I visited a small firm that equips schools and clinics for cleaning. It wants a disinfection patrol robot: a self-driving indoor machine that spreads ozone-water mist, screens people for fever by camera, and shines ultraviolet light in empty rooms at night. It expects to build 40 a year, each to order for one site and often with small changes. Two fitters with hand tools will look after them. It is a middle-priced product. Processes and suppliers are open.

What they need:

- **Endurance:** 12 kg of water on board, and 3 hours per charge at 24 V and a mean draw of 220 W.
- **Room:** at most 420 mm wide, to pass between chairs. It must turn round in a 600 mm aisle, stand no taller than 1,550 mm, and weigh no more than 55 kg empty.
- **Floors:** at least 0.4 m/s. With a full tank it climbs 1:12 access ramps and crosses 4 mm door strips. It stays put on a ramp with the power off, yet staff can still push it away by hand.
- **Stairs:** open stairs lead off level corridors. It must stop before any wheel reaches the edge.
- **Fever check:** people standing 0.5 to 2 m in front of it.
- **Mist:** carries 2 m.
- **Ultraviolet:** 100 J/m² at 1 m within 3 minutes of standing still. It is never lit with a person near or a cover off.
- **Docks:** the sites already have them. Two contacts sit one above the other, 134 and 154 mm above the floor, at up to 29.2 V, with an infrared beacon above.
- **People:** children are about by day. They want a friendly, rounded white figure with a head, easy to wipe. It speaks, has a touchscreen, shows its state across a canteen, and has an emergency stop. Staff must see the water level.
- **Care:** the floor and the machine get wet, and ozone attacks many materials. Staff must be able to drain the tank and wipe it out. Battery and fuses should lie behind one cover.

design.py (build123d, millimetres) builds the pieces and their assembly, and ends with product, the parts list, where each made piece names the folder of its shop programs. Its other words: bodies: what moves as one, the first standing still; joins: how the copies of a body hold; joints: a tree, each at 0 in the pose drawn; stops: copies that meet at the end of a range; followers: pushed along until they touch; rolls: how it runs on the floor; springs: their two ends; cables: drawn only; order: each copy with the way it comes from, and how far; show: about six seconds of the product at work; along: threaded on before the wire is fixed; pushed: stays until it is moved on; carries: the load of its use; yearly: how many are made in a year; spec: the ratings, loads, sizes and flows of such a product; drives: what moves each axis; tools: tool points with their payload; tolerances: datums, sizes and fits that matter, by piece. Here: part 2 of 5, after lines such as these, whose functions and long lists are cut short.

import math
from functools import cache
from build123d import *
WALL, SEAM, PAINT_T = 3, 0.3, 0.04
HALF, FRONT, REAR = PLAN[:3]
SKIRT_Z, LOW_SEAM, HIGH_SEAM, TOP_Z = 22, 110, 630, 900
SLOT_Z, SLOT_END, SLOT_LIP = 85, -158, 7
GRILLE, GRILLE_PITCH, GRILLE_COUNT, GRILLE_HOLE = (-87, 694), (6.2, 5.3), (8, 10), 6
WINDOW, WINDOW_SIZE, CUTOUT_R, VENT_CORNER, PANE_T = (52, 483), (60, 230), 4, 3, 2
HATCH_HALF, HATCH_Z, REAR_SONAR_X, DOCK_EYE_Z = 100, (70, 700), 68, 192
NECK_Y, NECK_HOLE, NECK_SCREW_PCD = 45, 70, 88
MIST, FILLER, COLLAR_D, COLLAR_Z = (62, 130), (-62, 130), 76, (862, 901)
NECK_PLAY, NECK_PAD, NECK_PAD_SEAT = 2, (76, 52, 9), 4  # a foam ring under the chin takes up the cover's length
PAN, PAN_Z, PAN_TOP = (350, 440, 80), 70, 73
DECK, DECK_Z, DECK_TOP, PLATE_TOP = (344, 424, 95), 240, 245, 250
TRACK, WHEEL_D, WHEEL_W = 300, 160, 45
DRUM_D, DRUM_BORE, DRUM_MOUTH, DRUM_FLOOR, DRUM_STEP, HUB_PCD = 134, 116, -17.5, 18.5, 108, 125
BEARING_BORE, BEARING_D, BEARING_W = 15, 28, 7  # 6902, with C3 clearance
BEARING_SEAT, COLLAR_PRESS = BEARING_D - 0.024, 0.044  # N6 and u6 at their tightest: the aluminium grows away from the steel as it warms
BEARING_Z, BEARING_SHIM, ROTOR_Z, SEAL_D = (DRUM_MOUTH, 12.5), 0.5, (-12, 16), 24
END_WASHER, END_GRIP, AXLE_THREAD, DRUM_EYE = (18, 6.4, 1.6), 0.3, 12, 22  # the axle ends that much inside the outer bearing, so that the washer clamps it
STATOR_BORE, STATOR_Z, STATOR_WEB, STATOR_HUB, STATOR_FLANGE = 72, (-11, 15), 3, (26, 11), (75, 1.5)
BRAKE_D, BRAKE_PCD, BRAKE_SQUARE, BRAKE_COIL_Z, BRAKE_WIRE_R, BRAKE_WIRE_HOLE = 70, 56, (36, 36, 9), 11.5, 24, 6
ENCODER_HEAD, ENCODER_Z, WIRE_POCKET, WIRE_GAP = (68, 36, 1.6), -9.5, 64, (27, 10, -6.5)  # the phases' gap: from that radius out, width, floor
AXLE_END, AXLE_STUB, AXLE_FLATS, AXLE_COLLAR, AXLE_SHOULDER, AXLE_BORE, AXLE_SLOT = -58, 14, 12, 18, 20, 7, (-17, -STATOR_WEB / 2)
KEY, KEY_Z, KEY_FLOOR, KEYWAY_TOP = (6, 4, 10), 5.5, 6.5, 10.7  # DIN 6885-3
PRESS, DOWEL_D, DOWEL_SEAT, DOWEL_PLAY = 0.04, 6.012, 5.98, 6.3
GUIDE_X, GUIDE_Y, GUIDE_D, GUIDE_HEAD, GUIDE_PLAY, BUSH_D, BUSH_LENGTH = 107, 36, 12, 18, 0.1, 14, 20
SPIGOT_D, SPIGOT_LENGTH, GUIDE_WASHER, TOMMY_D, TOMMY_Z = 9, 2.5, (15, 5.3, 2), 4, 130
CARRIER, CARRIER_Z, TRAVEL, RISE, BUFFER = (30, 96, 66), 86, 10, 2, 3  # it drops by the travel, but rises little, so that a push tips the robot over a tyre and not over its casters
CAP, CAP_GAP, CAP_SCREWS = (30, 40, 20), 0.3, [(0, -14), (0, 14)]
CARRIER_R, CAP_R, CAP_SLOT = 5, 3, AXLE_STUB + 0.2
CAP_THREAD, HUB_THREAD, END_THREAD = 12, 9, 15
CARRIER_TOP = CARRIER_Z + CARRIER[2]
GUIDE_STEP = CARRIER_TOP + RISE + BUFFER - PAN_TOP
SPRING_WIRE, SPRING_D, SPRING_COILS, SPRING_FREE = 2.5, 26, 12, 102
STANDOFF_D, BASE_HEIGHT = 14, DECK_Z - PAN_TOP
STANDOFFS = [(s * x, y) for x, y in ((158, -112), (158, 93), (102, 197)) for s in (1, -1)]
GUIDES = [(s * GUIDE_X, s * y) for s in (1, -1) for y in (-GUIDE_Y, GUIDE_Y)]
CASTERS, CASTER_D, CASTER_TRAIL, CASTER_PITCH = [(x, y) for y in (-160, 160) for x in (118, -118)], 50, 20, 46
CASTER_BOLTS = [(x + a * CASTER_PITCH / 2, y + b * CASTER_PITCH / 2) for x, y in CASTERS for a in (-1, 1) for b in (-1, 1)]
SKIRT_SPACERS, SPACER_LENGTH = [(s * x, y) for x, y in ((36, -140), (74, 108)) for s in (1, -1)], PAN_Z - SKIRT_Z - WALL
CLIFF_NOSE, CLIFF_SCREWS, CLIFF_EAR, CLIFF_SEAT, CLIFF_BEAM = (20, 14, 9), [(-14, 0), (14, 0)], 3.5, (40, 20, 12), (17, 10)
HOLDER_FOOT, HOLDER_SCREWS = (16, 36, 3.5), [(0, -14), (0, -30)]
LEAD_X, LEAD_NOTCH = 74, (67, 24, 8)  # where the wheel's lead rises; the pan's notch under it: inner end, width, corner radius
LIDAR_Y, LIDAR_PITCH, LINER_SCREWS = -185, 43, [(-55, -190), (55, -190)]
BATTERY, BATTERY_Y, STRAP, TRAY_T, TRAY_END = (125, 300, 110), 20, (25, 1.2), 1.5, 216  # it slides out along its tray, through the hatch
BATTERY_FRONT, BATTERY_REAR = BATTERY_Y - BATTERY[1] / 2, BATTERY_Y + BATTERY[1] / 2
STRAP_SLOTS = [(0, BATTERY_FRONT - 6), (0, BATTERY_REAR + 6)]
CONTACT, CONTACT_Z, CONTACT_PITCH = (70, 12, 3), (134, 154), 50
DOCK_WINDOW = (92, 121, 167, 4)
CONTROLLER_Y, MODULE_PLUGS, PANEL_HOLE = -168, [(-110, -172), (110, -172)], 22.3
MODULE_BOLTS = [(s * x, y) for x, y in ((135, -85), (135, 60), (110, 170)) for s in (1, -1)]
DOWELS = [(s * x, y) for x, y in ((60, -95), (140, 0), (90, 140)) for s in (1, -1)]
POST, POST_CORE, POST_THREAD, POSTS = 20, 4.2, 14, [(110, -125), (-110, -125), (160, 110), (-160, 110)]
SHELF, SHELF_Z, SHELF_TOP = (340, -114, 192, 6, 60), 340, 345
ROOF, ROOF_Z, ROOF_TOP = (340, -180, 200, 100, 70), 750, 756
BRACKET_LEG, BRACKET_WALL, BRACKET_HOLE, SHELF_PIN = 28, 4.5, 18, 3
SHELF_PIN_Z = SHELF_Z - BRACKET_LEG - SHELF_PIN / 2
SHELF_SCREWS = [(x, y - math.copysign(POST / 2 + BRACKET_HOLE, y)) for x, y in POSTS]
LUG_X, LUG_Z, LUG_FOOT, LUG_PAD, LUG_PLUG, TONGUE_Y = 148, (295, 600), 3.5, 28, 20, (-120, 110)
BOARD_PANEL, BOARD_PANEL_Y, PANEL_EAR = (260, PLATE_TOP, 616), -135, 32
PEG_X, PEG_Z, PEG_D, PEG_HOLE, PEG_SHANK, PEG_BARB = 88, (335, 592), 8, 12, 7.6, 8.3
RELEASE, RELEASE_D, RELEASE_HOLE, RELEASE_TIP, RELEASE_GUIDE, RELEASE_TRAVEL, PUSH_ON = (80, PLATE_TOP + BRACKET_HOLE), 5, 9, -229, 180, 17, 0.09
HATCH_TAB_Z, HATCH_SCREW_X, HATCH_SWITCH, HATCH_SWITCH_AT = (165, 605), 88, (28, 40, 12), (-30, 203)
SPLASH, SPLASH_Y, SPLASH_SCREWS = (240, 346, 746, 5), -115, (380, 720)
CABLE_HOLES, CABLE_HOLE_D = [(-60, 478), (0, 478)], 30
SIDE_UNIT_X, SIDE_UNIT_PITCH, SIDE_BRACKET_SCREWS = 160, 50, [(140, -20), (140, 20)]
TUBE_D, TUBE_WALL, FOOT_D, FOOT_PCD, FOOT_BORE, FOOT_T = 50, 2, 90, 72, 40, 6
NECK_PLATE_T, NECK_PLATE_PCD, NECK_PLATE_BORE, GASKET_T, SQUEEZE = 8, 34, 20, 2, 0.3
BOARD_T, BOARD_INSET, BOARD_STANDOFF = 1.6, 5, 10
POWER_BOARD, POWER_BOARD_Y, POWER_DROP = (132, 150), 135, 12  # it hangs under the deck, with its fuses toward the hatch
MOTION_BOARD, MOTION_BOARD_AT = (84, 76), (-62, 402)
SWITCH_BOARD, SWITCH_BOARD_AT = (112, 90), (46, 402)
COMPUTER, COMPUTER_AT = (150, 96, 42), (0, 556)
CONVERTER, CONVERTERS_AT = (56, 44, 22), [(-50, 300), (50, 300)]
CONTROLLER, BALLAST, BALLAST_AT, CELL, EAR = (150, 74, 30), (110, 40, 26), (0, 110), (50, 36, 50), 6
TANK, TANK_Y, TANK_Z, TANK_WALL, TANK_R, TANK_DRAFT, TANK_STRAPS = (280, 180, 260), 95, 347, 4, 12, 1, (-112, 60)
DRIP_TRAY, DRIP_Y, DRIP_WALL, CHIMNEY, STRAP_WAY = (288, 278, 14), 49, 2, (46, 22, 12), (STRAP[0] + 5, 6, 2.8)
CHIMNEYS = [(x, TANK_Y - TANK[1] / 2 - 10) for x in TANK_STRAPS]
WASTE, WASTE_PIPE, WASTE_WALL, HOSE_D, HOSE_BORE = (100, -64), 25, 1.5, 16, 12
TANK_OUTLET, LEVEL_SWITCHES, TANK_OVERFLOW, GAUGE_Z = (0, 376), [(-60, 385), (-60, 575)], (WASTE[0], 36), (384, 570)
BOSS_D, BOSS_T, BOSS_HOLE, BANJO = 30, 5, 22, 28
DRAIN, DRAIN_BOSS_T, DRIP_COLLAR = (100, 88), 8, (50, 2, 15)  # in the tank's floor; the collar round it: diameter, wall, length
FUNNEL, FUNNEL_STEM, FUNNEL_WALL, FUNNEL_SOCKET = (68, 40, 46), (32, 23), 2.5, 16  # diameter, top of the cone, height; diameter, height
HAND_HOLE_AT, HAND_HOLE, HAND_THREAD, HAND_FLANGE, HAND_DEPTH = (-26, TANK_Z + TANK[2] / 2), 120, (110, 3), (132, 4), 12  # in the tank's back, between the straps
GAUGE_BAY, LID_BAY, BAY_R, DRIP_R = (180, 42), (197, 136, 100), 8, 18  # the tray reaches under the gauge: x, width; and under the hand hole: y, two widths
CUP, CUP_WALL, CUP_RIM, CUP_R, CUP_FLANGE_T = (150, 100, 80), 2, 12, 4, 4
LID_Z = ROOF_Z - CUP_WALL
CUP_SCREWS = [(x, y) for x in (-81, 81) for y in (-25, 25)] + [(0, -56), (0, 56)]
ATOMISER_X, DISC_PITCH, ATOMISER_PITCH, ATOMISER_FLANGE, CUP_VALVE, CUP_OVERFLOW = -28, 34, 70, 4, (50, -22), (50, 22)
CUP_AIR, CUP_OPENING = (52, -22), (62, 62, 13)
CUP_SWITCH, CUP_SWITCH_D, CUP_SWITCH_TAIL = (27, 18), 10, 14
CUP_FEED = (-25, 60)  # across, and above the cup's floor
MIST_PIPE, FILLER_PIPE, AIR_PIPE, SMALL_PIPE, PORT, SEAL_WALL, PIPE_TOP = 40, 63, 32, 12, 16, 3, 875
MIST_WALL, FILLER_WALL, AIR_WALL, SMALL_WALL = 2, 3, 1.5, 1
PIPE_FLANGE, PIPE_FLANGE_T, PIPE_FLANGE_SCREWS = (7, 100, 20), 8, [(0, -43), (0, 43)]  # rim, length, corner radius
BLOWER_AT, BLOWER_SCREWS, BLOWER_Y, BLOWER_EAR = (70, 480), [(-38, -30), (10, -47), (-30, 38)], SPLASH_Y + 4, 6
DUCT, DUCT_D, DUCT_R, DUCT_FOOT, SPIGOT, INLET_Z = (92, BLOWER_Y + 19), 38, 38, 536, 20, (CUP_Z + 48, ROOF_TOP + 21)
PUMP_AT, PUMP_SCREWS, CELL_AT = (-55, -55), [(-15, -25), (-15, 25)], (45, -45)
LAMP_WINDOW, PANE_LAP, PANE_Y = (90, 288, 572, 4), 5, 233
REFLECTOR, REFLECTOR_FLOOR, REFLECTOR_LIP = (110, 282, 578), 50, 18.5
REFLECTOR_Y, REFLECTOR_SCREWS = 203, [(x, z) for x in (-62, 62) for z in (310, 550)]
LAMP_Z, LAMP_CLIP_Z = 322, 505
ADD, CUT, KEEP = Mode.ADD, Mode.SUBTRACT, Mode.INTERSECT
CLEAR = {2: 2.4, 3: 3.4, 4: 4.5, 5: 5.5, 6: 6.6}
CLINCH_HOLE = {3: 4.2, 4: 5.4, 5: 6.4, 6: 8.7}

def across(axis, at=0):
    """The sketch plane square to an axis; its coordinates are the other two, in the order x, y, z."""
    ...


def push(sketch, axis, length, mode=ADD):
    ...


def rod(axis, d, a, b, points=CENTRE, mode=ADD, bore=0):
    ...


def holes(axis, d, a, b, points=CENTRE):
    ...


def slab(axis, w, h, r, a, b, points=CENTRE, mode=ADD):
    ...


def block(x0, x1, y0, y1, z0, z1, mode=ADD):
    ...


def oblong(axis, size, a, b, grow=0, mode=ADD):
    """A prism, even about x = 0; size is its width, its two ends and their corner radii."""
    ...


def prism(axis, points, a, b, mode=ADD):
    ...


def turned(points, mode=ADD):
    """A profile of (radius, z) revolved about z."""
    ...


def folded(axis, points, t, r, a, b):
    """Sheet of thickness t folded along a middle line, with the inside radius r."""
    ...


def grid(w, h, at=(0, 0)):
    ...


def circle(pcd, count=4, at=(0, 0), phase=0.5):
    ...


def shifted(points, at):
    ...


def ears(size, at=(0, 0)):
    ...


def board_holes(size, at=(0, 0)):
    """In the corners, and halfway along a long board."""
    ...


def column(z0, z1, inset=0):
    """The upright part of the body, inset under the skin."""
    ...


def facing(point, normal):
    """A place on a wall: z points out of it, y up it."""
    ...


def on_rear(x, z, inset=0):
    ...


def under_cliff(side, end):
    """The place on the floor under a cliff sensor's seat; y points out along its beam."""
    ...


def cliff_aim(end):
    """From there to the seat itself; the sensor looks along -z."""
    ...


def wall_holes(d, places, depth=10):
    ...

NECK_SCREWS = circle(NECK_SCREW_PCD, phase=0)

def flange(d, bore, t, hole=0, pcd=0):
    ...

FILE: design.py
def make_neck_foot():
    return flange(FOOT_D, FOOT_BORE, FOOT_T, CLEAR[6], FOOT_PCD)


def make_neck_collar():
    with BuildPart() as p:
        rod("z", NECK_SCREW_PCD + 14, 0, FOOT_T, bore=TUBE_D + 0.3)
        holes("z", 4, 0, FOOT_T, NECK_SCREWS)
        holes("z", 11, 0, FOOT_T, circle(FOOT_PCD))  # ways for the foot's bolts and their driver
    return p.part


def make_neck_gasket():
    with BuildPart() as p:
        rod("z", NECK_SCREW_PCD + 14, 0, GASKET_T, bore=NECK_HOLE)
        holes("z", CLEAR[4], 0, GASKET_T, NECK_SCREWS)
    return p.part


def make_neck_pad():
    return flange(*NECK_PAD)


def make_neck_plate():
    return flange(TUBE_D, NECK_PLATE_BORE, NECK_PLATE_T, 4, NECK_PLATE_PCD)


# ======== What holds the shells
def lug(x, y, way, screw):
    """Bonded to a side shell. Its foot lies on the frame at y, and its screw, at x, comes along y from the side that way says."""
    with BuildPart() as p:
        prism("z", [(x - 10, y), (HALF, y), (HALF, y + way * LUG_PAD), (HALF - 20, y + way * LUG_PAD), (x - 10, y + way * LUG_FOOT)][::way], -13, 13)
        add(column(-10, 10, 2 * WALL), mode=CUT)
        block(x - 10, HALF, *sorted((y, y + way * LUG_FOOT)), -13, 13)
        add(column(-14, 14, WALL + 0.1), mode=KEEP)
        holes("y", CLEAR[screw], y - LUG_FOOT, y + LUG_FOOT, [(x, 0)])
    return p.part


def make_shell_lug():
    return lug(LUG_X, BOARD_PANEL_Y - 3, -1, 4)


def make_rear_lug():
    return lug(POSTS[2][0], POSTS[2][1] + POST / 2, 1, 5)


def make_seam_tongue():
    """Bonded to the shoulder or the skirt; a side shell lies over its tip, and so comes off sideways."""
    with BuildPart() as p:
        prism("x", [(-14, -0.46), (-1, -0.03), (0, -0.4), (6, -0.6), (9, -2), (9, -4), (-14, -4)], -12, 12)
    return p.part


def make_front_lug():
    """A post bonded to the front panel, with a barbed peg that pushes into a grommet of the board panel. Once released, the panel hangs on the long nose."""
    r, barb = PEG_SHANK / 2, PEG_BARB / 2
    with BuildPart() as peg:
        turned([(0, -21), (r - 1.5, -21), (r - 0.15, -19.5), (r - 0.15, -9), (barb, -7), (barb, -6), (r, -5), (r, 2), (6, 2), (7, 90), (0, 90)])
    with BuildPart() as p:
        block(PEG_X - 15, PEG_X + 15, FRONT, FRONT + 12, -12, 12)
        add(column(-13, 13, WALL + 0.1), mode=KEEP)
        add(facing((PEG_X, BOARD_PANEL_Y - 3, 0), (0, -1, 0)) * peg.part)
    return p.part


def make_release_rod():
    """Pushed from the hatch, it presses the front panel past its barbs, far enough for fingers to take it by the edges."""
    return flange(RELEASE_D, 0, RELEASE_GUIDE + RELEASE_TRAVEL + 12 - RELEASE_TIP)


def make_release_knob():
    with BuildPart() as p:
        with Locations((0, 0, 8)):
            Sphere(10)
        split(bisect_by=Plane.XY)
        holes("z", RELEASE_D - PUSH_ON, 0, 12)
    return p.part


def make_hatch_tab():
    with BuildPart() as p:
        block(HATCH_SCREW_X - 8, HATCH_HALF + 22, REAR - 16, REAR, -12, 12)
        add(column(-13, 13, WALL), mode=KEEP)
        wall_holes(5, [on_rear(HATCH_SCREW_X, 0)], 20)
    return p.part


def cliff_seat(end, floor, places):
    """A wedge that stands on the floor given and aims a cliff sensor, with the pocket for its nose and the way for its beam."""
    (w, h, depth), aim = CLIFF_SEAT, cliff_aim(end)
    low, high, nose = (tuple((aim * Pos(0, y, z)).position)[1:] for y, z in ((-h / 2, 0), (h / 2, 0), (h / 2, -depth)))
    with BuildPart(mode=Mode.PRIVATE) as wedge:
        prism("x", [nose, high, low, (low[0], floor), (nose[0], floor)], -w / 2, w / 2)
    with BuildPart(mode=Mode.PRIVATE) as ways:
        slab("z", CLIFF_NOSE[0] + 0.6, CLIFF_NOSE[1] + 0.6, 3, -CLIFF_NOSE[2] - 0.5, 1)
        slab("z", *CLIFF_BEAM, 3, -3 * depth, 0)
        rod("z", 2.3, -8, 1, CLIFF_SCREWS)
    for at in places:
        add(at * wedge.part)
        add(at * aim * ways.part, mode=CUT)


def make_cliff_holder():
    """Stands on a rear corner of the pan, behind a window in the skirt."""
    w, length, t = HOLDER_FOOT
    with BuildPart() as p:
        slab("z", w, length, 4, PAN_TOP, PAN_TOP + t, [(0, -length / 2)])
        cliff_seat(1, PAN_TOP, [Location()])
        holes("z", CLEAR[3], PAN_TOP, PAN_TOP + t, HOLDER_SCREWS)
    return p.part


def make_slot_liner():
    """A black hood round the lidar, which closes the slot above, below and behind. The front cliff sensors sit on its roof and look out over the lip."""
    with BuildPart() as p:
        block(-HALF, HALF, FRONT, SLOT_END + 5, SLOT_Z - 2, LOW_SEAM + 5)
        add(column(PAN_TOP, LOW_SEAM + 6, WALL + 2), mode=KEEP)
        block(-HALF, HALF, FRONT, SLOT_END + 2.5, SLOT_Z, LOW_SEAM + 3, CUT)
        add(column(PAN_TOP, SLOT_Z + 1).split(across("y", SLOT_END + 1)) - column(PAN_TOP, SLOT_Z + 1, SLOT_LIP + 2), mode=CUT)  # room for the lip
        slab("z", 57, 57, 3, PAN_TOP, SLOT_Z + 1, [(0, LIDAR_Y)], CUT)
        holes("z", 54, LOW_SEAM, LOW_SEAM + 6, [(0, LIDAR_Y)])
        rod("z", 10, PAN_TOP, SLOT_Z, LINER_SCREWS)
        holes("z", 2.7, PAN_TOP, SLOT_Z, LINER_SCREWS)
        cliff_seat(0, LOW_SEAM + 4, [under_cliff(s, 0) for s in (1, -1)])
    return p.part


def make_slot_cheek():
    with BuildPart() as p:
        slab("z", 20, LOW_SEAM - SLOT_Z, 1, 0, 2)
    return p.part


# ======== Base
CLIFF_HOLDERS, POWER_STANDOFFS = [under_cliff(s, 1) for s in (1, -1)], board_holes(POWER_BOARD, (0, POWER_BOARD_Y))
CLIFF_TAPPED = [tuple((at * Pos(*screw)).position)[:2] for at in CLIFF_HOLDERS for screw in HOLDER_SCREWS]


def make_base_pan():
    inner, width, r = LEAD_NOTCH
    with BuildPart() as p:
        slab("z", *PAN, PAN_Z, PAN_TOP)
        slab("z", 120, 166, 6, PAN_Z, PAN_TOP, [(s * (TRACK / 2 + 32), 0) for s in (1, -1)], CUT)
        slab("z", 80, CAP[1] + 5, 3, PAN_Z, PAN_TOP, [(s * (GUIDE_X + 15), 0) for s in (1, -1)], CUT)
        slab("z", GUIDE_X - inner, width, r, PAN_Z, PAN_TOP, [(s * (GUIDE_X + inner) / 2, 0) for s in (1, -1)], CUT)  # the lead dips into it at full droop
        slab("z", STRAP[0] + 3, 4, 1.5, PAN_Z, PAN_TOP, STRAP_SLOTS, CUT)
        for d, points in ((CLEAR[6], STANDOFFS), (SPIGOT_D, GUIDES), (CLINCH_HOLE[5], CASTER_BOLTS), (CLEAR[4], SKIRT_SPACERS), (3.9, LINER_SCREWS), (3, CLIFF_TAPPED),
                          (CLEAR[3], grid(LIDAR_PITCH, LIDAR_PITCH, (0, LIDAR_Y))), (WASTE_PIPE + 2, [WASTE, DRAIN])):
            holes("z", d, PAN_Z, PAN_TOP, points)
    return p.part


def make_battery_tray():
    t = TRAY_T
    x, y = BATTERY[0] / 2 + 1.5 * t, BATTERY_FRONT - 1.5 * t
    with BuildPart() as p:
        folded("y", [(-x, 16), (-x, t / 2), (x, t / 2), (x, 16)], t, t, BATTERY_FRONT + 2, TRAY_END)
        folded("x", [(y, 16), (y, t / 2), (TRAY_END, t / 2)], t, t, 2 - BATTERY[0] / 2, BATTERY[0] / 2 - 2)
        slab("z", STRAP[0] + 3, 4, 1.5, 0, t, STRAP_SLOTS[1:], CUT)
    return p.part


def make_standoff():
    with BuildPart() as p:
        rod("z", STANDOFF_D, 0, BASE_HEIGHT)
        chamfer(p.edges().filter_by(GeomType.CIRCLE), 0.5)
        holes("z", 6, 0, END_THREAD)
        holes("z", 6, BASE_HEIGHT - END_THREAD, BASE_HEIGHT)
        holes("y", TOMMY_D, -STANDOFF_D, STANDOFF_D, [(0, TOMMY_Z)])  # a bar through it holds against the screws
    return p.part


PILOT, SLIDEWAY, GUIDE_TOP = SPIGOT_D / 2 - 0.015, (GUIDE_D - GUIDE_PLAY) / 2, BASE_HEIGHT + SPIGOT_LENGTH  # the pilots stand in reamed holes of pan and deck
GUIDE_LOW = [(PILOT - 0.5, -SPIGOT_LENGTH), (PILOT, 0.5 - SPIGOT_LENGTH), (PILOT, 0), (SLIDEWAY - 0.3, 0), (SLIDEWAY, 1), (SLIDEWAY, GUIDE_STEP), (GUIDE_HEAD / 2, GUIDE_STEP)]
GUIDE_HIGH = [(PILOT - 0.5, GUIDE_TOP), (PILOT, GUIDE_TOP - 0.5), (PILOT, BASE_HEIGHT), (GUIDE_HEAD / 2 - 0.5, BASE_HEIGHT), (GUIDE_HEAD / 2, BASE_HEIGHT - 0.5)]


def make_guide_post():
    with BuildPart() as p:
        turned([(0, -SPIGOT_LENGTH), *GUIDE_LOW, *GUIDE_HIGH[::-1], (0, GUIDE_TOP)])
        holes("z", 5, -SPIGOT_LENGTH, END_THREAD - SPIGOT_LENGTH)
        holes("z", 5, GUIDE_TOP - END_THREAD, GUIDE_TOP)
        holes("y", TOMMY_D, -GUIDE_HEAD, GUIDE_HEAD, [(0, TOMMY_Z)])
    return p.part


def make_spring():
    return flange(SPRING_D, SPRING_D - 2 * SPRING_WIRE, DECK_Z - CARRIER_TOP)


def make_buffer():
    return flange(GUIDE_HEAD, GUIDE_D - 0.4, BUFFER)


def make_carrier():
    with BuildPart() as p:
        slab("z", *CARRIER[:2], CARRIER_R, 0, CARRIER[2])
        holes("z", BUSH_D, 0, CARRIER[2], [(0, -GUIDE_Y), (0, GUIDE_Y)])
        chamfer([e for face in p.faces().filter_by(Plane.XY) for w in face.inner_wires() for e in w.edges()], 0.5)
        holes("z", 5, 0, CAP_THREAD, CAP_SCREWS)
    return p.part


def make_axle_cap():
    with BuildPart() as p:
        slab("z", *CAP[:2], CAP_R, -CAP[2], -CAP_GAP)
        slab("z", CAP[0], CAP_SLOT, 0, -AXLE_FLATS, 0, mode=CUT)
        holes("z", CLEAR[5], -CAP[2], 0, CAP_SCREWS)
    return p.part


# The outer rings turn under the load and are pressed against shoulders in drum and cover. The axle's end screw clamps the outer bearing to the collar,
# and a shim, picked at assembly, fills the gap between the inner bearing and the axle's shoulder: the wheel has under 0.05 of end float
JOURNAL, COLLAR, SHOULDER_Z, BEARING_END = BEARING_BORE / 2 - 0.005, (AXLE_COLLAR + COLLAR_PRESS) / 2, DRUM_MOUTH + BEARING_W + BEARING_SHIM, BEARING_Z[1] + BEARING_W
AXLE_TIP = BEARING_END - END_GRIP
AXLE_INNER = [(AXLE_STUB / 2 - 0.6, AXLE_END), (AXLE_STUB / 2, AXLE_END + 1.5), (AXLE_STUB / 2, AXLE_END + CARRIER[0]), (JOURNAL, AXLE_END + CARRIER[0] + 3),
              (JOURNAL, SHOULDER_Z), (AXLE_SHOULDER / 2, SHOULDER_Z)]
AXLE_OUTER = [(JOURNAL - 0.5, AXLE_TIP), (JOURNAL, AXLE_TIP - 0.5), (JOURNAL, BEARING_Z[1]), (COLLAR - 0.3, BEARING_Z[1]), (COLLAR, BEARING_Z[1] - 1),
              (COLLAR, -STATOR_WEB / 2), (AXLE_SHOULDER / 2, -STATOR_WEB / 2)]
DRUM_INSIDE = [(DRUM_BORE / 2 + 0.5, DRUM_MOUTH), (DRUM_BORE / 2, DRUM_MOUTH + 0.5), (DRUM_BORE / 2, BEARING_Z[1]), (BEARING_D / 2 + 0.5, BEARING_Z[1]),
               (BEARING_SEAT / 2, BEARING_Z[1] + 0.5), (BEARING_SEAT / 2, BEARING_END), (DRUM_EYE / 2, BEARING_END), (DRUM_EYE / 2, WHEEL_W / 2)]
FLANGE_Z, ENCODER_STEP, STATOR_SEAT = STATOR_Z[0] - STATOR_FLANGE[1], ENCODER_Z + ENCODER_HEAD[2], STATOR_BORE / 2 - 0.03
SPIDER_OUTSIDE = [(STATOR_HUB[0] / 2 - 0.5, STATOR_HUB[1]), (STATOR_HUB[0] / 2, STATOR_HUB[1] - 0.5), (STATOR_HUB[0] / 2, STATOR_WEB / 2), (STATOR_SEAT - 0.5, STATOR_WEB / 2),
                  (STATOR_SEAT, STATOR_WEB / 2 - 0.5), (STATOR_SEAT, STATOR_Z[0]), (STATOR_FLANGE[0] / 2, STATOR_Z[0]), (STATOR_FLANGE[0] / 2, FLANGE_Z)]
SPIDER_POCKET = [(ENCODER_HEAD[0] / 2 + 0.55, FLANGE_Z), (ENCODER_HEAD[0] / 2 + 0.05, FLANGE_Z + 0.5), (ENCODER_HEAD[0] / 2 + 0.05, ENCODER_STEP), (WIRE_POCKET / 2, ENCODER_STEP),
                 (WIRE_POCKET / 2, -STATOR_WEB / 2), (AXLE_COLLAR / 2 + 0.3, -STATOR_WEB / 2), (AXLE_COLLAR / 2, 0.3 - STATOR_WEB / 2)]
COVER_OUTSIDE = [(DRUM_D / 2, -WHEEL_W / 2), (DRUM_D / 2, DRUM_MOUTH), (DRUM_BORE / 2 - 0.03, DRUM_MOUTH), (DRUM_BORE / 2 - 0.03, DRUM_MOUTH + 1.5), (DRUM_BORE / 2 - 0.5, DRUM_MOUTH + 2),
                 (19, DRUM_MOUTH + 2), (19, DRUM_MOUTH + BEARING_W - 0.5), (18.5, DRUM_MOUTH + BEARING_W)]
COVER_INSIDE = [(BEARING_D / 2 + 0.5, DRUM_MOUTH + BEARING_W), (BEARING_SEAT / 2, DRUM_MOUTH + BEARING_W - 0.5), (BEARING_SEAT / 2, DRUM_MOUTH), (SEAL_D / 2, DRUM_MOUTH), (SEAL_D / 2, -WHEEL_W / 2)]


def make_stator_key():
    w, h, length = KEY
    with BuildPart(mode=Mode.PRIVATE) as p:
        with BuildSketch(across("x", KEY_FLOOR)), Locations((0, KEY_Z)):
            SlotOverall(length, w, rotation=90)
        extrude(amount=h)
    return p.part


def make_axle():
    with BuildPart() as p:
        turned([(0, AXLE_END), *AXLE_INNER, *AXLE_OUTER[::-1], (0, AXLE_TIP)])
        slab("z", 4, 20, 0, AXLE_END, AXLE_END + CARRIER[0], [(s * (AXLE_FLATS / 2 + 2), 0) for s in (1, -1)], CUT)
        add(make_stator_key(), mode=CUT)
        holes("z", 6, AXLE_TIP - AXLE_THREAD, AXLE_TIP)
        holes("z", AXLE_BORE, AXLE_END, AXLE_SLOT[1] - AXLE_BORE / 2)
        slab("x", AXLE_BORE, AXLE_SLOT[1] - AXLE_SLOT[0], 3, -AXLE_SHOULDER, 0, [(0, sum(AXLE_SLOT) / 2)], CUT)  # the lead sweeps out under the bearing
    return p.part


def make_hub_drum():
    with BuildPart() as p:
        turned([(DRUM_D / 2 - 1, WHEEL_W / 2), (DRUM_D / 2, WHEEL_W / 2 - 1), (DRUM_D / 2, DRUM_MOUTH), *DRUM_INSIDE])
        for d, floor in ((DRUM_BORE, ROTOR_Z[1]), (DRUM_STEP, DRUM_FLOOR)):
            with BuildSketch(across("z", BEARING_Z[1])):
                Circle(d / 2)
                RectangleRounded(*BRAKE_SQUARE, mode=CUT)  # drives the brake's disc
            extrude(amount=floor - BEARING_Z[1], mode=CUT)
        holes("z", 4, DRUM_MOUTH, DRUM_MOUTH + HUB_THREAD, circle(HUB_PCD, 6))
    return p.part


def make_hub_cover():
    with BuildPart() as p:
        turned(COVER_OUTSIDE + COVER_INSIDE)
        holes("z", CLEAR[4], -WHEEL_W / 2, DRUM_MOUTH, circle(HUB_PCD, 6))
    return p.part


def ring(d, bore, z0, z1, edge=0.5):
    with BuildPart() as p:
        rod("z", d, z0, z1, bore=bore)
        chamfer(p.edges().filter_by(GeomType.CIRCLE), edge)
    return p.part


def wire_gap():
    """The way of the phase wires, from the pocket behind the encoder's head out to the windings."""
    r, w, floor = WIRE_GAP
    block(-STATOR_BORE, -r, -w / 2, w / 2, FLANGE_Z, floor, CUT)


def make_stator_carrier():
    """A spider, keyed and pressed against the axle's shoulder. The stator is bonded against its flange, the encoder's head on its step; its web carries the brake."""
    with BuildPart() as p:
        turned([*SPIDER_OUTSIDE, *SPIDER_POCKET, (AXLE_COLLAR / 2, STATOR_HUB[1])])
        block(0, KEYWAY_TOP, -KEY[0] / 2, KEY[0] / 2, -STATOR_WEB, STATOR_HUB[1], CUT)
        holes("z", CLEAR[3], -STATOR_WEB / 2, STATOR_WEB / 2, circle(BRAKE_PCD))
        holes("z", BRAKE_WIRE_HOLE, -STATOR_WEB / 2, STATOR_WEB / 2, [(-BRAKE_WIRE_R, 0)])
        wire_gap()
    return p.part


def make_encoder_head():
    with BuildPart() as p:
        rod("z", ENCODER_HEAD[0], ENCODER_Z, ENCODER_STEP, bore=ENCODER_HEAD[1])
        wire_gap()
    return p.part


def make_stator():
    low, high = STATOR_Z
    with BuildPart() as p:
        with BuildSketch(across("z", low)):
            Circle(51.5)
            Circle(STATOR_BORE / 2, mode=CUT)
            with PolarLocations(51, 27):
                Rectangle(8, 2.5, mode=CUT)
        extrude(amount=high - low)
        rod("z", 94, low - 2.5, high + 2.5, bore=STATOR_BORE + 4)  # winding heads
    return p.part


def make_brake_body():
    r, foot, top = BRAKE_D / 2, STATOR_WEB / 2, DRUM_FLOOR - 1
    with BuildPart() as p:
        turned([(13.1, foot), (r, foot), (r, top), (23, top), (23, 15.6), (29.5, 15.6), (29.5, 13.4), (23, 13.4), (23, BRAKE_COIL_Z), (13.1, BRAKE_COIL_Z)])
        holes("z", 3, foot, foot + 7, circle(BRAKE_PCD))
    return p.part


def make_brake_disc():
    w, h, r = BRAKE_SQUARE
    with BuildPart() as p:
        rod("z", 58, 13.5, 15.5)
        slab("z", w + 0.2, h + 0.2, r, 13.5, 15.5, mode=CUT)
        chamfer(p.faces().sort_by(Axis.Z)[-1].inner_wires()[0].edges(), 0.4)
    return p.part


def make_hub_cap():
    r, face = DRUM_EYE / 2, WHEEL_W / 2
    with BuildPart() as p:
        turned([(0, face + 3), (r - 1.2, face + 3), (r - 1.2, face - 2.5), (r - 0.2, face - 2.5), (r + 0.5, face - 1.8), (r + 0.5, face), (r + 2, face), (r + 2, face + 3), (r, face + 4.5), (0, face + 4.5)])
    return p.part


def make_tyre():
    with BuildPart() as p:
        rod("z", WHEEL_D, -WHEEL_W / 2, WHEEL_W / 2)
        fillet(p.edges().filter_by(GeomType.CIRCLE), 7)
        holes("z", DRUM_D + 0.1, -WHEEL_W / 2, WHEEL_W / 2)
        for z in (-8, 6):
            rod("z", WHEEL_D + 2, z, z + 2, mode=CUT, bore=WHEEL_D - 4)
    return p.part


def make_caster_plate():
    with BuildPart() as p:
        slab("z", 60, 60, 6, PAN_Z - 2.5, PAN_Z)
        rod("z", 40, PAN_Z - 9, PAN_Z - 2)
        holes("z", CLEAR[5], PAN_Z - 3, PAN_Z, grid(CASTER_PITCH, CASTER_PITCH))
    return p.part


def make_caster_fork():
    y, z = CASTER_TRAIL, CASTER_D / 2
    with BuildPart() as p:
        prism("x", [(-14, 56), (y - 7, z - 5), (y, z - 8), (y + 8, z - 3), (14, 56)], -13, 13)
        block(-11, 11, -20, 40, 0, 55, CUT)
        rod("z", 40, 55, PAN_Z - 9)
        rod("x", 8, -15, 15, [(y, z)])
    return p.part


def make_caster_wheel():
    with BuildPart() as p:
        rod("x", CASTER_D, -10, 10, [(CASTER_TRAIL, CASTER_D / 2)])
        fillet(p.edges().filter_by(GeomType.CIRCLE), 4)
        holes("x", 8.1, -10, 10, [(CASTER_TRAIL, CASTER_D / 2)])
    return p.part


def make_battery():
    y = BATTERY[1] / 2
    with BuildPart() as p:
        slab("z", *BATTERY[:2], 0, 0, BATTERY[2])
        fillet(p.edges(), 4)
        block(13.5, 44, y, y + 10, 92, 104)
        folded("z", [(-50, y - 1), (-50, y + 32), (50, y + 32), (50, y - 1)], 6, 6, 30, 46)  # handle
    return p.part


def strap(axis, points, top_r):
    """A closed loop of webbing round that outline."""
    with BuildPart() as p:
        with BuildSketch(across(axis, -STRAP[0] / 2), mode=Mode.PRIVATE) as s:
            Polygon(*points, align=None)
            inner = fillet(s.vertices().group_by(Axis.Y)[-1], top_r)
            offset(amount=STRAP[1])
            add(inner, mode=CUT)
        push(s.sketch, axis, STRAP[0])
    return p.part


def make_battery_strap():
    front, rear, top = BATTERY_FRONT, BATTERY_REAR, PAN_TOP + TRAY_T + BATTERY[2]
    return strap("x", [(front - 4, PAN_Z), (rear + 4, PAN_Z), (rear + 4, PAN_Z + 20), (rear, top), (front, top), (front - 4, PAN_Z + 20)], 4)


def make_tank_strap():
    front, rear, top = TANK_Y - TANK[1] / 2, TANK_Y + TANK[1] / 2, TANK_Z + TANK[2]
    return strap("x", [(front - 7, SHELF_Z), (rear + 7, SHELF_Z), (rear + 7, SHELF_Z + 25), (rear - 2, top), (front + 2, top), (front - 7, SHELF_Z + 25)], TANK_R)


CONTACT_SCREWS = [(s * CONTACT_PITCH / 2, z) for z in CONTACT_Z for s in (-1, 1)]


def make_contact_block():
    """Bonded by its flange behind the hatch's lower window."""
    with BuildPart() as p:
        oblong("y", DOCK_WINDOW, REAR - 8, REAR, 7)
        add(column(*HATCH_Z, WALL + 0.1), mode=KEEP)
        oblong("y", DOCK_WINDOW, REAR - 8, REAR - 2, -SEAM)
        oblong("y", DOCK_WINDOW, REAR - 8, REAR - 5.5, -3.5, CUT)
        holes("y", CLEAR[3], REAR - 6, REAR, CONTACT_SCREWS)
    return p.part


def make_charging_contact():
    with BuildPart() as p:
        slab("z", *CONTACT[:2], 2, -CONTACT[2], 0)
        with GridLocations(CONTACT_PITCH, 1, 2, 1):
            CounterSinkHole(CLEAR[3] / 2, 3.4, counter_sink_angle=90)
    return p.part


PLATE_TAPPED, RELEASE_SCREW = ears(BALLAST, BALLAST_AT) + ears(HATCH_SWITCH, HATCH_SWITCH_AT), [(RELEASE[0], RELEASE_GUIDE - BRACKET_HOLE)]


def deck_blank(z0, z1):
    """The outline of deck and module plate, with the ways for waste pipe and drain pipe."""
    slab("z", *DECK, z0, z1)
    holes("z", WASTE_PIPE + 2, z0, z1, [WASTE, DRAIN])


def make_deck():
    with BuildPart() as p:
        deck_blank(DECK_Z, DECK_TOP)
        for d, points in ((CLEAR[6], STANDOFFS + PLATE_TAPPED + RELEASE_SCREW), (SPIGOT_D, GUIDES), (DOWEL_SEAT, DOWELS), (CLINCH_HOLE[6], MODULE_BOLTS), (12, POSTS),
                          (PANEL_HOLE, MODULE_PLUGS), (4, ears(CONTROLLER, (0, CONTROLLER_Y))), (CLINCH_HOLE[3], POWER_STANDOFFS)):
            holes("z", d, DECK_Z, DECK_TOP, points)
    return p.part


def make_module_plate():
    with BuildPart() as p:
        deck_blank(DECK_TOP, PLATE_TOP)
        for d, points in ((12, STANDOFFS), (GUIDE_WASHER[0] + 2, GUIDES), (DOWEL_PLAY, DOWELS), (CLEAR[6], MODULE_BOLTS + ears(CONTROLLER, (0, CONTROLLER_Y))), (CLEAR[5], POSTS),
                          (32, MODULE_PLUGS), (4, PLATE_TAPPED), (5, RELEASE_SCREW)):
            holes("z", d, DECK_TOP, PLATE_TOP, points)
    return p.part


# ======== Upper frame
POST_SIDE = [(10, -9), (10, -3.1), (8.2, -3.1), (8.2, -5.5), (6.6, -5.5), (3.9, -2.8), (3.9, 2.8), (6.6, 5.5), (8.2, 5.5), (8.2, 3.1), (10, 3.1), (10, 9)]
POST_SECTION = [(x * c - y * s, x * s + y * c) for c, s in ((1, 0), (0, 1), (-1, 0), (0, -1)) for x, y in POST_SIDE]  # 20 x 20 profile, slot 6

def make_frame_post():
    length = ROOF_Z - PLATE_TOP
    with BuildPart() as p:
        prism("z", POST_SECTION, 0, length)
        holes("z", POST_CORE, 0, length)
        holes("z", 5, 0, POST_THREAD)
        holes("z", 5, length - POST_THREAD, length)
        holes("y", SHELF_PIN - 0.02, -POST, POST, [(0, SHELF_PIN_Z - PLATE_TOP)])  # the shelf's bracket stands on a pin
    return p.part


def make_corner_bracket():
    """Its back lies on z = 0, its top on y = 0."""
    leg, wall = BRACKET_LEG, BRACKET_WALL
    with BuildPart() as p:
        prism("x", [(0, 0), (0, leg), (-wall, leg), (-leg, wall), (-leg, 0)], -POST / 2, POST / 2)
        block(-8, 8, -leg, -wall, wall, leg, CUT)
        holes("z", CLEAR[5], 0, wall, [(0, -BRACKET_HOLE)])
        holes("y", CLEAR[5], -wall, 0, [(0, BRACKET_HOLE)])
    return p.part


def make_slot_nut():
    half = [(2.9, -0.5), (2.9, -1.8), (5, -1.8), (5, -3.4), (3.4, -5)]
    with BuildPart() as p:
        prism("y", half + [(-x, z) for x, z in half[::-1]], -5, 9)
        rod("z", 2.5, -6.1, -5, [(0, 6)])  # sprung ball, which keeps it at its height
        holes("z", 5, -5, 0)
    return p.part


SHELF_TAPPED = shifted(PUMP_SCREWS, PUMP_AT) + ears(CELL, CELL_AT)


def make_tank_shelf():
    with BuildPart() as p:
        oblong("z", SHELF, SHELF_Z, SHELF_TOP)
        slab("z", POST + 5, POST + 1, 0, SHELF_Z, SHELF_TOP, [(x + math.copysign(2, x), y) for x, y in POSTS[2:]], CUT)
        slab("z", *STRAP_WAY, SHELF_Z, SHELF_TOP, CHIMNEYS, CUT)
        for d, points in ((CLEAR[5], SHELF_SCREWS), (4, SHELF_TAPPED), (WASTE_PIPE + 0.5, [WASTE]), (DRIP_COLLAR[0] + 1, [DRAIN])):
            holes("z", d, SHELF_Z, SHELF_TOP, points)
    return p.part


FLANGE_SCREWS = shifted(PIPE_FLANGE_SCREWS, MIST) + shifted(PIPE_FLANGE_SCREWS, FILLER)
ROOF_TAPPED = [(s * x, y + GRILLE[0]) for s in (1, -1) for x, y in SIDE_BRACKET_SCREWS] + FLANGE_SCREWS


def make_top_shelf():
    with BuildPart() as p:
        oblong("z", ROOF, ROOF_Z, ROOF_TOP)
        slab("z", 120, 82, 6, ROOF_Z, ROOF_TOP, [(0, -86)], CUT)  # way for the leads, behind the dry bay
        for d, points in ((CLEAR[5], POSTS), (FOOT_BORE, [(0, NECK_Y)]), (6, circle(FOOT_PCD, at=(0, NECK_Y))), (MIST_PIPE + 18, [MIST]), (FILLER_PIPE + 1, [FILLER]),
                          (CLEAR[4], shifted(CUP_SCREWS, MIST)), (4, ROOF_TAPPED), (DUCT_D + 4, [DUCT]), (AIR_PIPE + 2, shifted([CUP_AIR], MIST))):
            holes("z", d, ROOF_Z, ROOF_TOP, points)
    return p.part


UNIT_SCREWS = ears(COMPUTER, COMPUTER_AT) + [hole for at in CONVERTERS_AT for hole in ears(CONVERTER, at)]
PEGS = [(s * PEG_X, z) for s in (1, -1) for z in PEG_Z]
LUG_SCREWS = [(s * LUG_X, z) for s in (1, -1) for z in LUG_Z]
PANEL_STANDOFFS = board_holes(MOTION_BOARD, MOTION_BOARD_AT) + board_holes(SWITCH_BOARD, SWITCH_BOARD_AT)


def make_board_panel():
    """It stands on the module plate; its four ears take the side shells."""
    (w, z0, z1), y, clear = BOARD_PANEL, BOARD_PANEL_Y, PANEL_EAR / 2 + 6
    with BuildPart() as p:
        folded("z", [(1.5 - w / 2, y - 27), (1.5 - w / 2, y - 1.5), (w / 2 - 1.5, y - 1.5), (w / 2 - 1.5, y - 27)], 3, 4, LUG_Z[0] + clear, LUG_Z[1] - clear)
        block(8 - w / 2, w / 2 - 8, y - 3, y, z0, z1)
        slab("y", 2 * LUG_X + 20, PANEL_EAR, 4, y - 3, y, [(0, z) for z in LUG_Z])
        for d, points in ((CLEAR[5], [(x, z) for x, _ in POSTS[:2] for z in LUG_Z]), (CLINCH_HOLE[4], UNIT_SCREWS + LUG_SCREWS), (CLINCH_HOLE[3], PANEL_STANDOFFS),
                          (CABLE_HOLE_D, CABLE_HOLES), (PEG_HOLE, PEGS), (RELEASE_HOLE, [RELEASE])):
            holes("y", d, y - 3, y, points)
    return p.part


SPLASH_HOLES = ((CLEAR[5], [(x, z) for x, _ in POSTS[:2] for z in SPLASH_SCREWS]), (6, shifted(BLOWER_SCREWS, BLOWER_AT)), (CABLE_HOLE_D, CABLE_HOLES))


def make_splash_wall():
    with BuildPart() as p:
        oblong("y", SPLASH, SPLASH_Y, SPLASH_Y + 3)
        for d, points in SPLASH_HOLES:
            holes("y", d, SPLASH_Y, SPLASH_Y + 3, points)
    return p.part


def make_side_bracket():
    """Hangs the speaker or the fan behind a grille."""
    x, z = SIDE_UNIT_X, GRILLE[1]
    with BuildPart() as p:
        folded("y", [(x - 30, ROOF_Z - 1), (x + 1, ROOF_Z - 1), (x + 1, z - 34)], 2, 2, -34, 34)
        holes("x", 56, x, x + 2, [(0, z)])
        holes("x", CLEAR[4], x, x + 2, grid(SIDE_UNIT_PITCH, SIDE_UNIT_PITCH, (0, z)))
        holes("z", CLEAR[4], ROOF_Z - 2, ROOF_Z, SIDE_BRACKET_SCREWS)
    return p.part


def bare_board(size):
    with BuildPart() as p:
        slab("z", *size, 0, 0, BOARD_T)
        holes("z", 3.2, 0, BOARD_T, board_holes(size))
    return p.part


def make_power_board():
    return bare_board(POWER_BOARD)


def make_motion_board():
    return bare_board(MOTION_BOARD)


def make_switch_board():
    return bare_board(SWITCH_BOARD)


# ======== Mist and lamp
def tank_body(inset):
    w, d, h = TANK
    taper = (h - 2 * inset) * math.tan(math.radians(TANK_DRAFT))
    with BuildPart() as p:
        for z, less in ((inset, taper), (h / 2, 0), (h - inset, taper)):
            with BuildSketch(across("z", TANK_Z + z)), Locations((0, TANK_Y)):
                RectangleRounded(w - 2 * inset - less, d - 2 * inset - less, TANK_R + 6 - inset - less / 2)
        loft(ruled=True)
        ends = p.edges().group_by(Axis.Z)
        fillet(ends[0] + ends[-1], TANK_R - inset)
    return p.part


RETURNS, GAUGE_PORTS = shifted([CUP_VALVE, CUP_OVERFLOW], MIST), [(WINDOW[0], z) for z in GAUGE_Z]
TANK_PORTS = [("z", 1, FILLER_PIPE + 2 * SEAL_WALL, [FILLER]), ("z", 1, SMALL_PIPE + 2 * SEAL_WALL, RETURNS), ("z", 1, BOSS_HOLE, [TANK_OVERFLOW]),
              ("y", -1, BOSS_HOLE, [TANK_OUTLET, *LEVEL_SWITCHES]), ("z", -1, BOSS_HOLE, [DRAIN]), ("x", 1, BOSS_HOLE, GAUGE_PORTS)]
TANK_MIDDLE = {"x": 0, "y": TANK_Y, "z": TANK_Z + TANK[2] / 2}


def make_tank():
    with BuildPart() as p:
        add(tank_body(0))
        add(tank_body(TANK_WALL), mode=CUT)
        for axis, side, d, points in TANK_PORTS:
            holes(axis, d, *sorted((TANK_MIDDLE[axis], TANK_MIDDLE[axis] + side * TANK[0])), points)
        holes("y", HAND_HOLE, TANK_Y, REAR, [HAND_HOLE_AT])
    return p.part


def make_tank_boss(t=BOSS_T, spigot=6):
    with BuildPart() as p:
        rod("z", BOSS_D, 0, t, bore=PORT)
        rod("z", BOSS_HOLE, -spigot, 0, bore=PORT)
    return p.part


def make_drain_boss():
    """It ends flush with the tank's floor, so that no water stays behind."""
    return make_tank_boss(DRAIN_BOSS_T, TANK_WALL)


def make_hand_hole_ring():
    with BuildPart() as p:
        rod("z", HAND_FLANGE[0], 0, HAND_FLANGE[1], bore=HAND_THREAD[0])
        rod("z", HAND_HOLE, -HAND_DEPTH, 0, bore=HAND_THREAD[0])
    return p.part


def make_hand_hole_lid():
    (d, t), plug = HAND_FLANGE, HAND_THREAD[0]
    with BuildPart() as p:
        rod("z", d - 4, 0, t)
        rod("z", plug, -HAND_DEPTH - 2, 0)
        holes("z", plug - 10, 1 - HAND_DEPTH, t)
        slab("z", plug - 6, 8, 0, -HAND_DEPTH, t)  # grip
    return p.part


def drip_outline(grow):
    """The tray's floor, with a bay under the level gauge and one under the hand hole."""
    (gauge_x, gauge_w), (lid_y, root, tip), lid_x, rear = GAUGE_BAY, LID_BAY, HAND_HOLE_AT[0], DRIP_Y + DRIP_TRAY[1] / 2
    with BuildSketch(across("z", -grow), mode=Mode.PRIVATE) as s:
        with Locations((0, DRIP_Y)):
            plain = RectangleRounded(*DRIP_TRAY[:2], DRIP_R)
        with Locations((gauge_x / 2, WINDOW[0])):
            Rectangle(gauge_x, gauge_w)
        Polygon((lid_x - root / 2, rear), (lid_x + root / 2, rear), (lid_x + tip / 2, lid_y), (lid_x - tip / 2, lid_y), align=None)
        fillet([v for v in s.vertices() if min(v.distance_to(w) for w in plain.vertices()) > 1], BAY_R)
        if grow:
            offset(amount=grow)
    return s.sketch


def drip_tray_body(grow, top):
    with BuildPart() as p:
        extrude(drip_outline(grow), top + grow, taper=-5)
        fillet(p.edges().group_by(Axis.Z)[0], 3 + grow)
        with BuildSketch(across("z", -grow)), Locations(*CHIMNEYS):
            RectangleRounded(CHIMNEY[0] - 2 * grow, CHIMNEY[1] - 2 * grow, 8 - grow)
        extrude(amount=CHIMNEY[2], taper=5, mode=CUT)
        floor, crowns = p.faces().filter_by(Plane.XY).group_by(Axis.Z)[:2]
        fillet([e for w in floor[0].inner_wires() for e in w.edges()], 1.5 + grow)
        fillet(crowns.edges(), 3.5 - grow)
    return p.part


DRIP_HOLES = ((CLEAR[4], SHELF_TAPPED), (WASTE_PIPE + 0.1, [WASTE]))


def make_drip_tray():
    """Bedded in sealant under tank, gauge, pump and cell, it drains to the floor. The straps pass through two chimneys, which also stop the tank."""
    with BuildPart() as p:
        add(drip_tray_body(DRIP_WALL, DRIP_TRAY[2]))
        add(drip_tray_body(0, DRIP_TRAY[2] + 1), mode=CUT)
        slab("z", *STRAP_WAY, 0, DRIP_TRAY[2], CHIMNEYS, CUT)
        holes("z", DRIP_COLLAR[0] + 0.1, -DRIP_WALL, 0, [DRAIN])
        for d, points in DRIP_HOLES:
            holes("z", d, -DRIP_WALL, 0, points)
    return p.part


def make_waste_pipe():
    return flange(WASTE_PIPE, WASTE_PIPE - 2 * WASTE_WALL, TANK_Z - SKIRT_Z)


def make_drip_collar():
    """Cemented into the tray round the drain's boss, it leads what runs in there through the shelf, to drip into the funnel."""
    d, wall, length = DRIP_COLLAR
    return flange(d, d - 2 * wall, length)


FUNNEL_OUTSIDE = [(FUNNEL_STEM[0] / 2, 0), (FUNNEL_STEM[0] / 2, FUNNEL_STEM[1]), (FUNNEL[0] / 2, FUNNEL[1]), (FUNNEL[0] / 2, FUNNEL[2])]
FUNNEL_INSIDE = [(FUNNEL[0] / 2 - FUNNEL_WALL, FUNNEL[2]), (FUNNEL[0] / 2 - FUNNEL_WALL, FUNNEL[1] + 2), (WASTE_PIPE / 2 - WASTE_WALL, FUNNEL_STEM[1]), (WASTE_PIPE / 2 - WASTE_WALL, FUNNEL_SOCKET)]
FUNNEL_SEAT = [(WASTE_PIPE / 2 + 0.6, 0), (WASTE_PIPE / 2 + 0.1, 0.5), (WASTE_PIPE / 2 + 0.1, FUNNEL_SOCKET)]


def make_drain_funnel():
    """Bedded in sealant on the module plate, it takes what the tap lets out, and any weep of its joints, down the drain pipe."""
    with BuildPart() as p:
        turned(FUNNEL_OUTSIDE + FUNNEL_INSIDE + FUNNEL_SEAT[::-1])
    return p.part


def make_drain_pipe():
    return flange(WASTE_PIPE, WASTE_PIPE - 2 * WASTE_WALL, PLATE_TOP + FUNNEL_SOCKET - SKIRT_Z)


def make_cup_wall():
    w, d, h = CUP
    with BuildPart() as p:
        slab("z", w, d, CUP_R, 0, h)
        slab("z", w - 2 * CUP_WALL, d - 2 * CUP_WALL, CUP_R - CUP_WALL, 0, h, mode=CUT)
        holes("y", SMALL_PIPE + 2 * SEAL_WALL, -d, 0, [CUP_FEED])
    return p.part


DISCS, ATOMISER_STUDS = grid(DISC_PITCH, DISC_PITCH, (ATOMISER_X, 0)), grid(ATOMISER_PITCH, ATOMISER_PITCH, (ATOMISER_X, 0))


def make_cup_floor():
    with BuildPart() as p:
        slab("z", CUP[0] + 6, CUP[1] + 6, CUP_R + 3, -CUP_WALL, 0)
        slab("z", *CUP_OPENING, -CUP_WALL, 0, [(ATOMISER_X, 0)], CUT)
        holes("z", SMALL_PIPE + 0.2, -CUP_WALL, 0, [CUP_OVERFLOW, CUP_VALVE])
        holes("z", CUP_SWITCH_D + 0.2, -CUP_WALL, 0, [CUP_SWITCH])
    return p.part


def make_atomiser_gasket():
    with BuildPart() as p:
        slab("z", ATOMISER_PITCH + 14, ATOMISER_PITCH + 14, 6, -GASKET_T, 0, [(ATOMISER_X, 0)])
        slab("z", *CUP_OPENING, -GASKET_T, 0, [(ATOMISER_X, 0)], CUT)
        holes("z", CLEAR[4], -GASKET_T, 0, ATOMISER_STUDS)
    return p.part


def cup_rim(t, hole, opening=True):
    slab("z", CUP[0] + 2 * CUP_RIM, CUP[1] + 2 * CUP_RIM, 14, 0, t)
    holes("z", hole, 0, t, CUP_SCREWS)
    if opening:
        slab("z", CUP[0] - 2 * CUP_WALL, CUP[1] - 2 * CUP_WALL, CUP_R - CUP_WALL, 0, t, mode=CUT)


def make_cup_flange():
    with BuildPart() as p:
        cup_rim(CUP_FLANGE_T, 4)
    return p.part


def make_cup_gasket():
    with BuildPart() as p:
        cup_rim(GASKET_T, CLEAR[4])
    return p.part


def make_cup_lid():
    with BuildPart() as p:
        cup_rim(CUP_WALL, CLEAR[4], opening=False)
        holes("z", MIST_PIPE + 2 * SEAL_WALL, 0, CUP_WALL)
        holes("z", AIR_PIPE + 0.2, 0, CUP_WALL, [CUP_AIR])
        holes("z", 9, 0, CUP_WALL, circle(FOOT_PCD, at=(-MIST[0], NECK_Y - MIST[1]))[:1])  # clears a bolt of the neck
    return p.part


def make_air_inlet():
    """Leads the air through the lid and down onto the water."""
    return flange(AIR_PIPE, AIR_PIPE - 2 * AIR_WALL, round(INLET_Z[1] - INLET_Z[0]))


def make_overflow_pipe():
    return flange(SMALL_PIPE, SMALL_PIPE - 2 * SMALL_WALL, 100)


def make_mist_pipe():
    return flange(MIST_PIPE, MIST_PIPE - 2 * MIST_WALL, PIPE_TOP - LID_Z + 8)


def make_filler_pipe():
    return flange(FILLER_PIPE, FILLER_PIPE - 2 * FILLER_WALL, PIPE_TOP - TANK_Z - TANK[2] + 12)


def pipe_flange(pipe):
    """Cemented round a pipe and screwed to the top shelf, it takes pull, push and twist."""
    with BuildPart() as p:
        slab("z", pipe + 2 * PIPE_FLANGE[0], *PIPE_FLANGE[1:], 0, PIPE_FLANGE_T)
        holes("z", pipe + 0.2, 0, PIPE_FLANGE_T)
        holes("z", CLEAR[4], 0, PIPE_FLANGE_T, PIPE_FLANGE_SCREWS)
    return p.part


def make_mist_flange():
    return pipe_flange(MIST_PIPE)


def make_filler_flange():
    return pipe_flange(FILLER_PIPE)


def arched_hose(d, bore, start, end, top, r):
    """A hose that rises from start to that height, and comes down to end."""
    with BuildPart() as p:
        with BuildLine():
            FilletPolyline(start, (*start[:2], top), (*end[:2], top), end, radius=r)
        with BuildSketch(Plane(start)):
            Circle(d / 2)
            Circle(bore / 2, mode=CUT)
        sweep()
    return p.part


AIR_INLET, OVERFLOW_Z = shifted([CUP_AIR], MIST)[0], TANK_Z + TANK[2] + BOSS_T + GASKET_T + 6


def make_air_duct():
    """It arches over the top shelf, 100 above the water in the cup."""
    return arched_hose(DUCT_D, AIR_PIPE - 0.4, (*DUCT, DUCT_FOOT), (*AIR_INLET, INLET_Z[1] - SPIGOT), INLET_Z[1] + DUCT_R, DUCT_R)


def make_overflow_hose():
    """An overfilled tank runs off through it into the waste pipe, in which its end hangs."""
    return arched_hose(HOSE_D, HOSE_BORE, (*TANK_OVERFLOW, OVERFLOW_Z), (*WASTE, SHELF_Z - 40), OVERFLOW_Z + SPIGOT + 40, 40)


def make_hose_clip(d):
    with BuildPart() as p:
        rod("z", d + 1, 5, 14, bore=d - 0.4)
        rod("y", 8, -8, 8, [(d / 2 + 4.2, 9.5)])
    return p.part


def make_lamp_pane():
    """Fused quartz lets the UV-C out, and keeps water and fingers from the lamp."""
    with BuildPart() as p:
        oblong("y", LAMP_WINDOW, PANE_Y - PANE_T, PANE_Y, PANE_LAP)
    return p.part


def make_pane_seal():
    """The bed of sealant between the flat pane and the bowed hatch. What runs down the pane leaves over the window's sill, through the guard's lowest slots."""
    with BuildPart() as p:
        oblong("y", LAMP_WINDOW, PANE_Y, REAR, PANE_LAP)
        oblong("y", LAMP_WINDOW, PANE_Y, REAR, mode=CUT)
        add(column(*HATCH_Z, WALL), mode=KEEP)
    return p.part


def make_reflector():
    """A trough, whose leaning sides throw the lamp's side light out through the guard's outer slots."""
    w, z0, z1 = REFLECTOR
    lip = [tuple(on_rear(x, 0, WALL + 0.5).position)[:2] for x in (w / 2, w / 2 + REFLECTOR_LIP)]
    right = [(REFLECTOR_FLOOR / 2, REFLECTOR_Y - 0.5), *lip]
    flap = [(REFLECTOR_FLOOR / 2 - 2, REFLECTOR_Y - 1), (REFLECTOR_FLOOR / 2 - 2, REFLECTOR_Y + 2), (w / 2 - 2, REAR - 10), (w / 2 - 2, REAR - 5)]
    with BuildPart() as p:
        folded("x", [(REAR - 5, z0 - 2), (REFLECTOR_Y - 0.5, z0 - 2), (REFLECTOR_Y - 0.5, z1 + 2), (REAR - 5, z1 + 2)], 1, 1, 2 - w / 2, w / 2 - 2)
        prism("z", [(-x, y) for x, y in flap[::-1]] + flap, z0 - 3, z1 + 3, KEEP)
        folded("z", [(-x, y) for x, y in right[::-1]] + right, 1, 1, z0 + 1, z1 - 1)
        wall_holes(CLEAR[3], [on_rear(x, z) for x, z in REFLECTOR_SCREWS])
        holes("y", CLEAR[3], REFLECTOR_Y - 1, REFLECTOR_Y, LAMP_SCREWS)
        holes("y", 12, REFLECTOR_Y - 1, REFLECTOR_Y, [(0, LAMP_Z - 12)])
    return p.part


LAMP_SCREWS = [(-16, LAMP_Z - 12), (16, LAMP_Z - 12), (0, LAMP_CLIP_Z)]
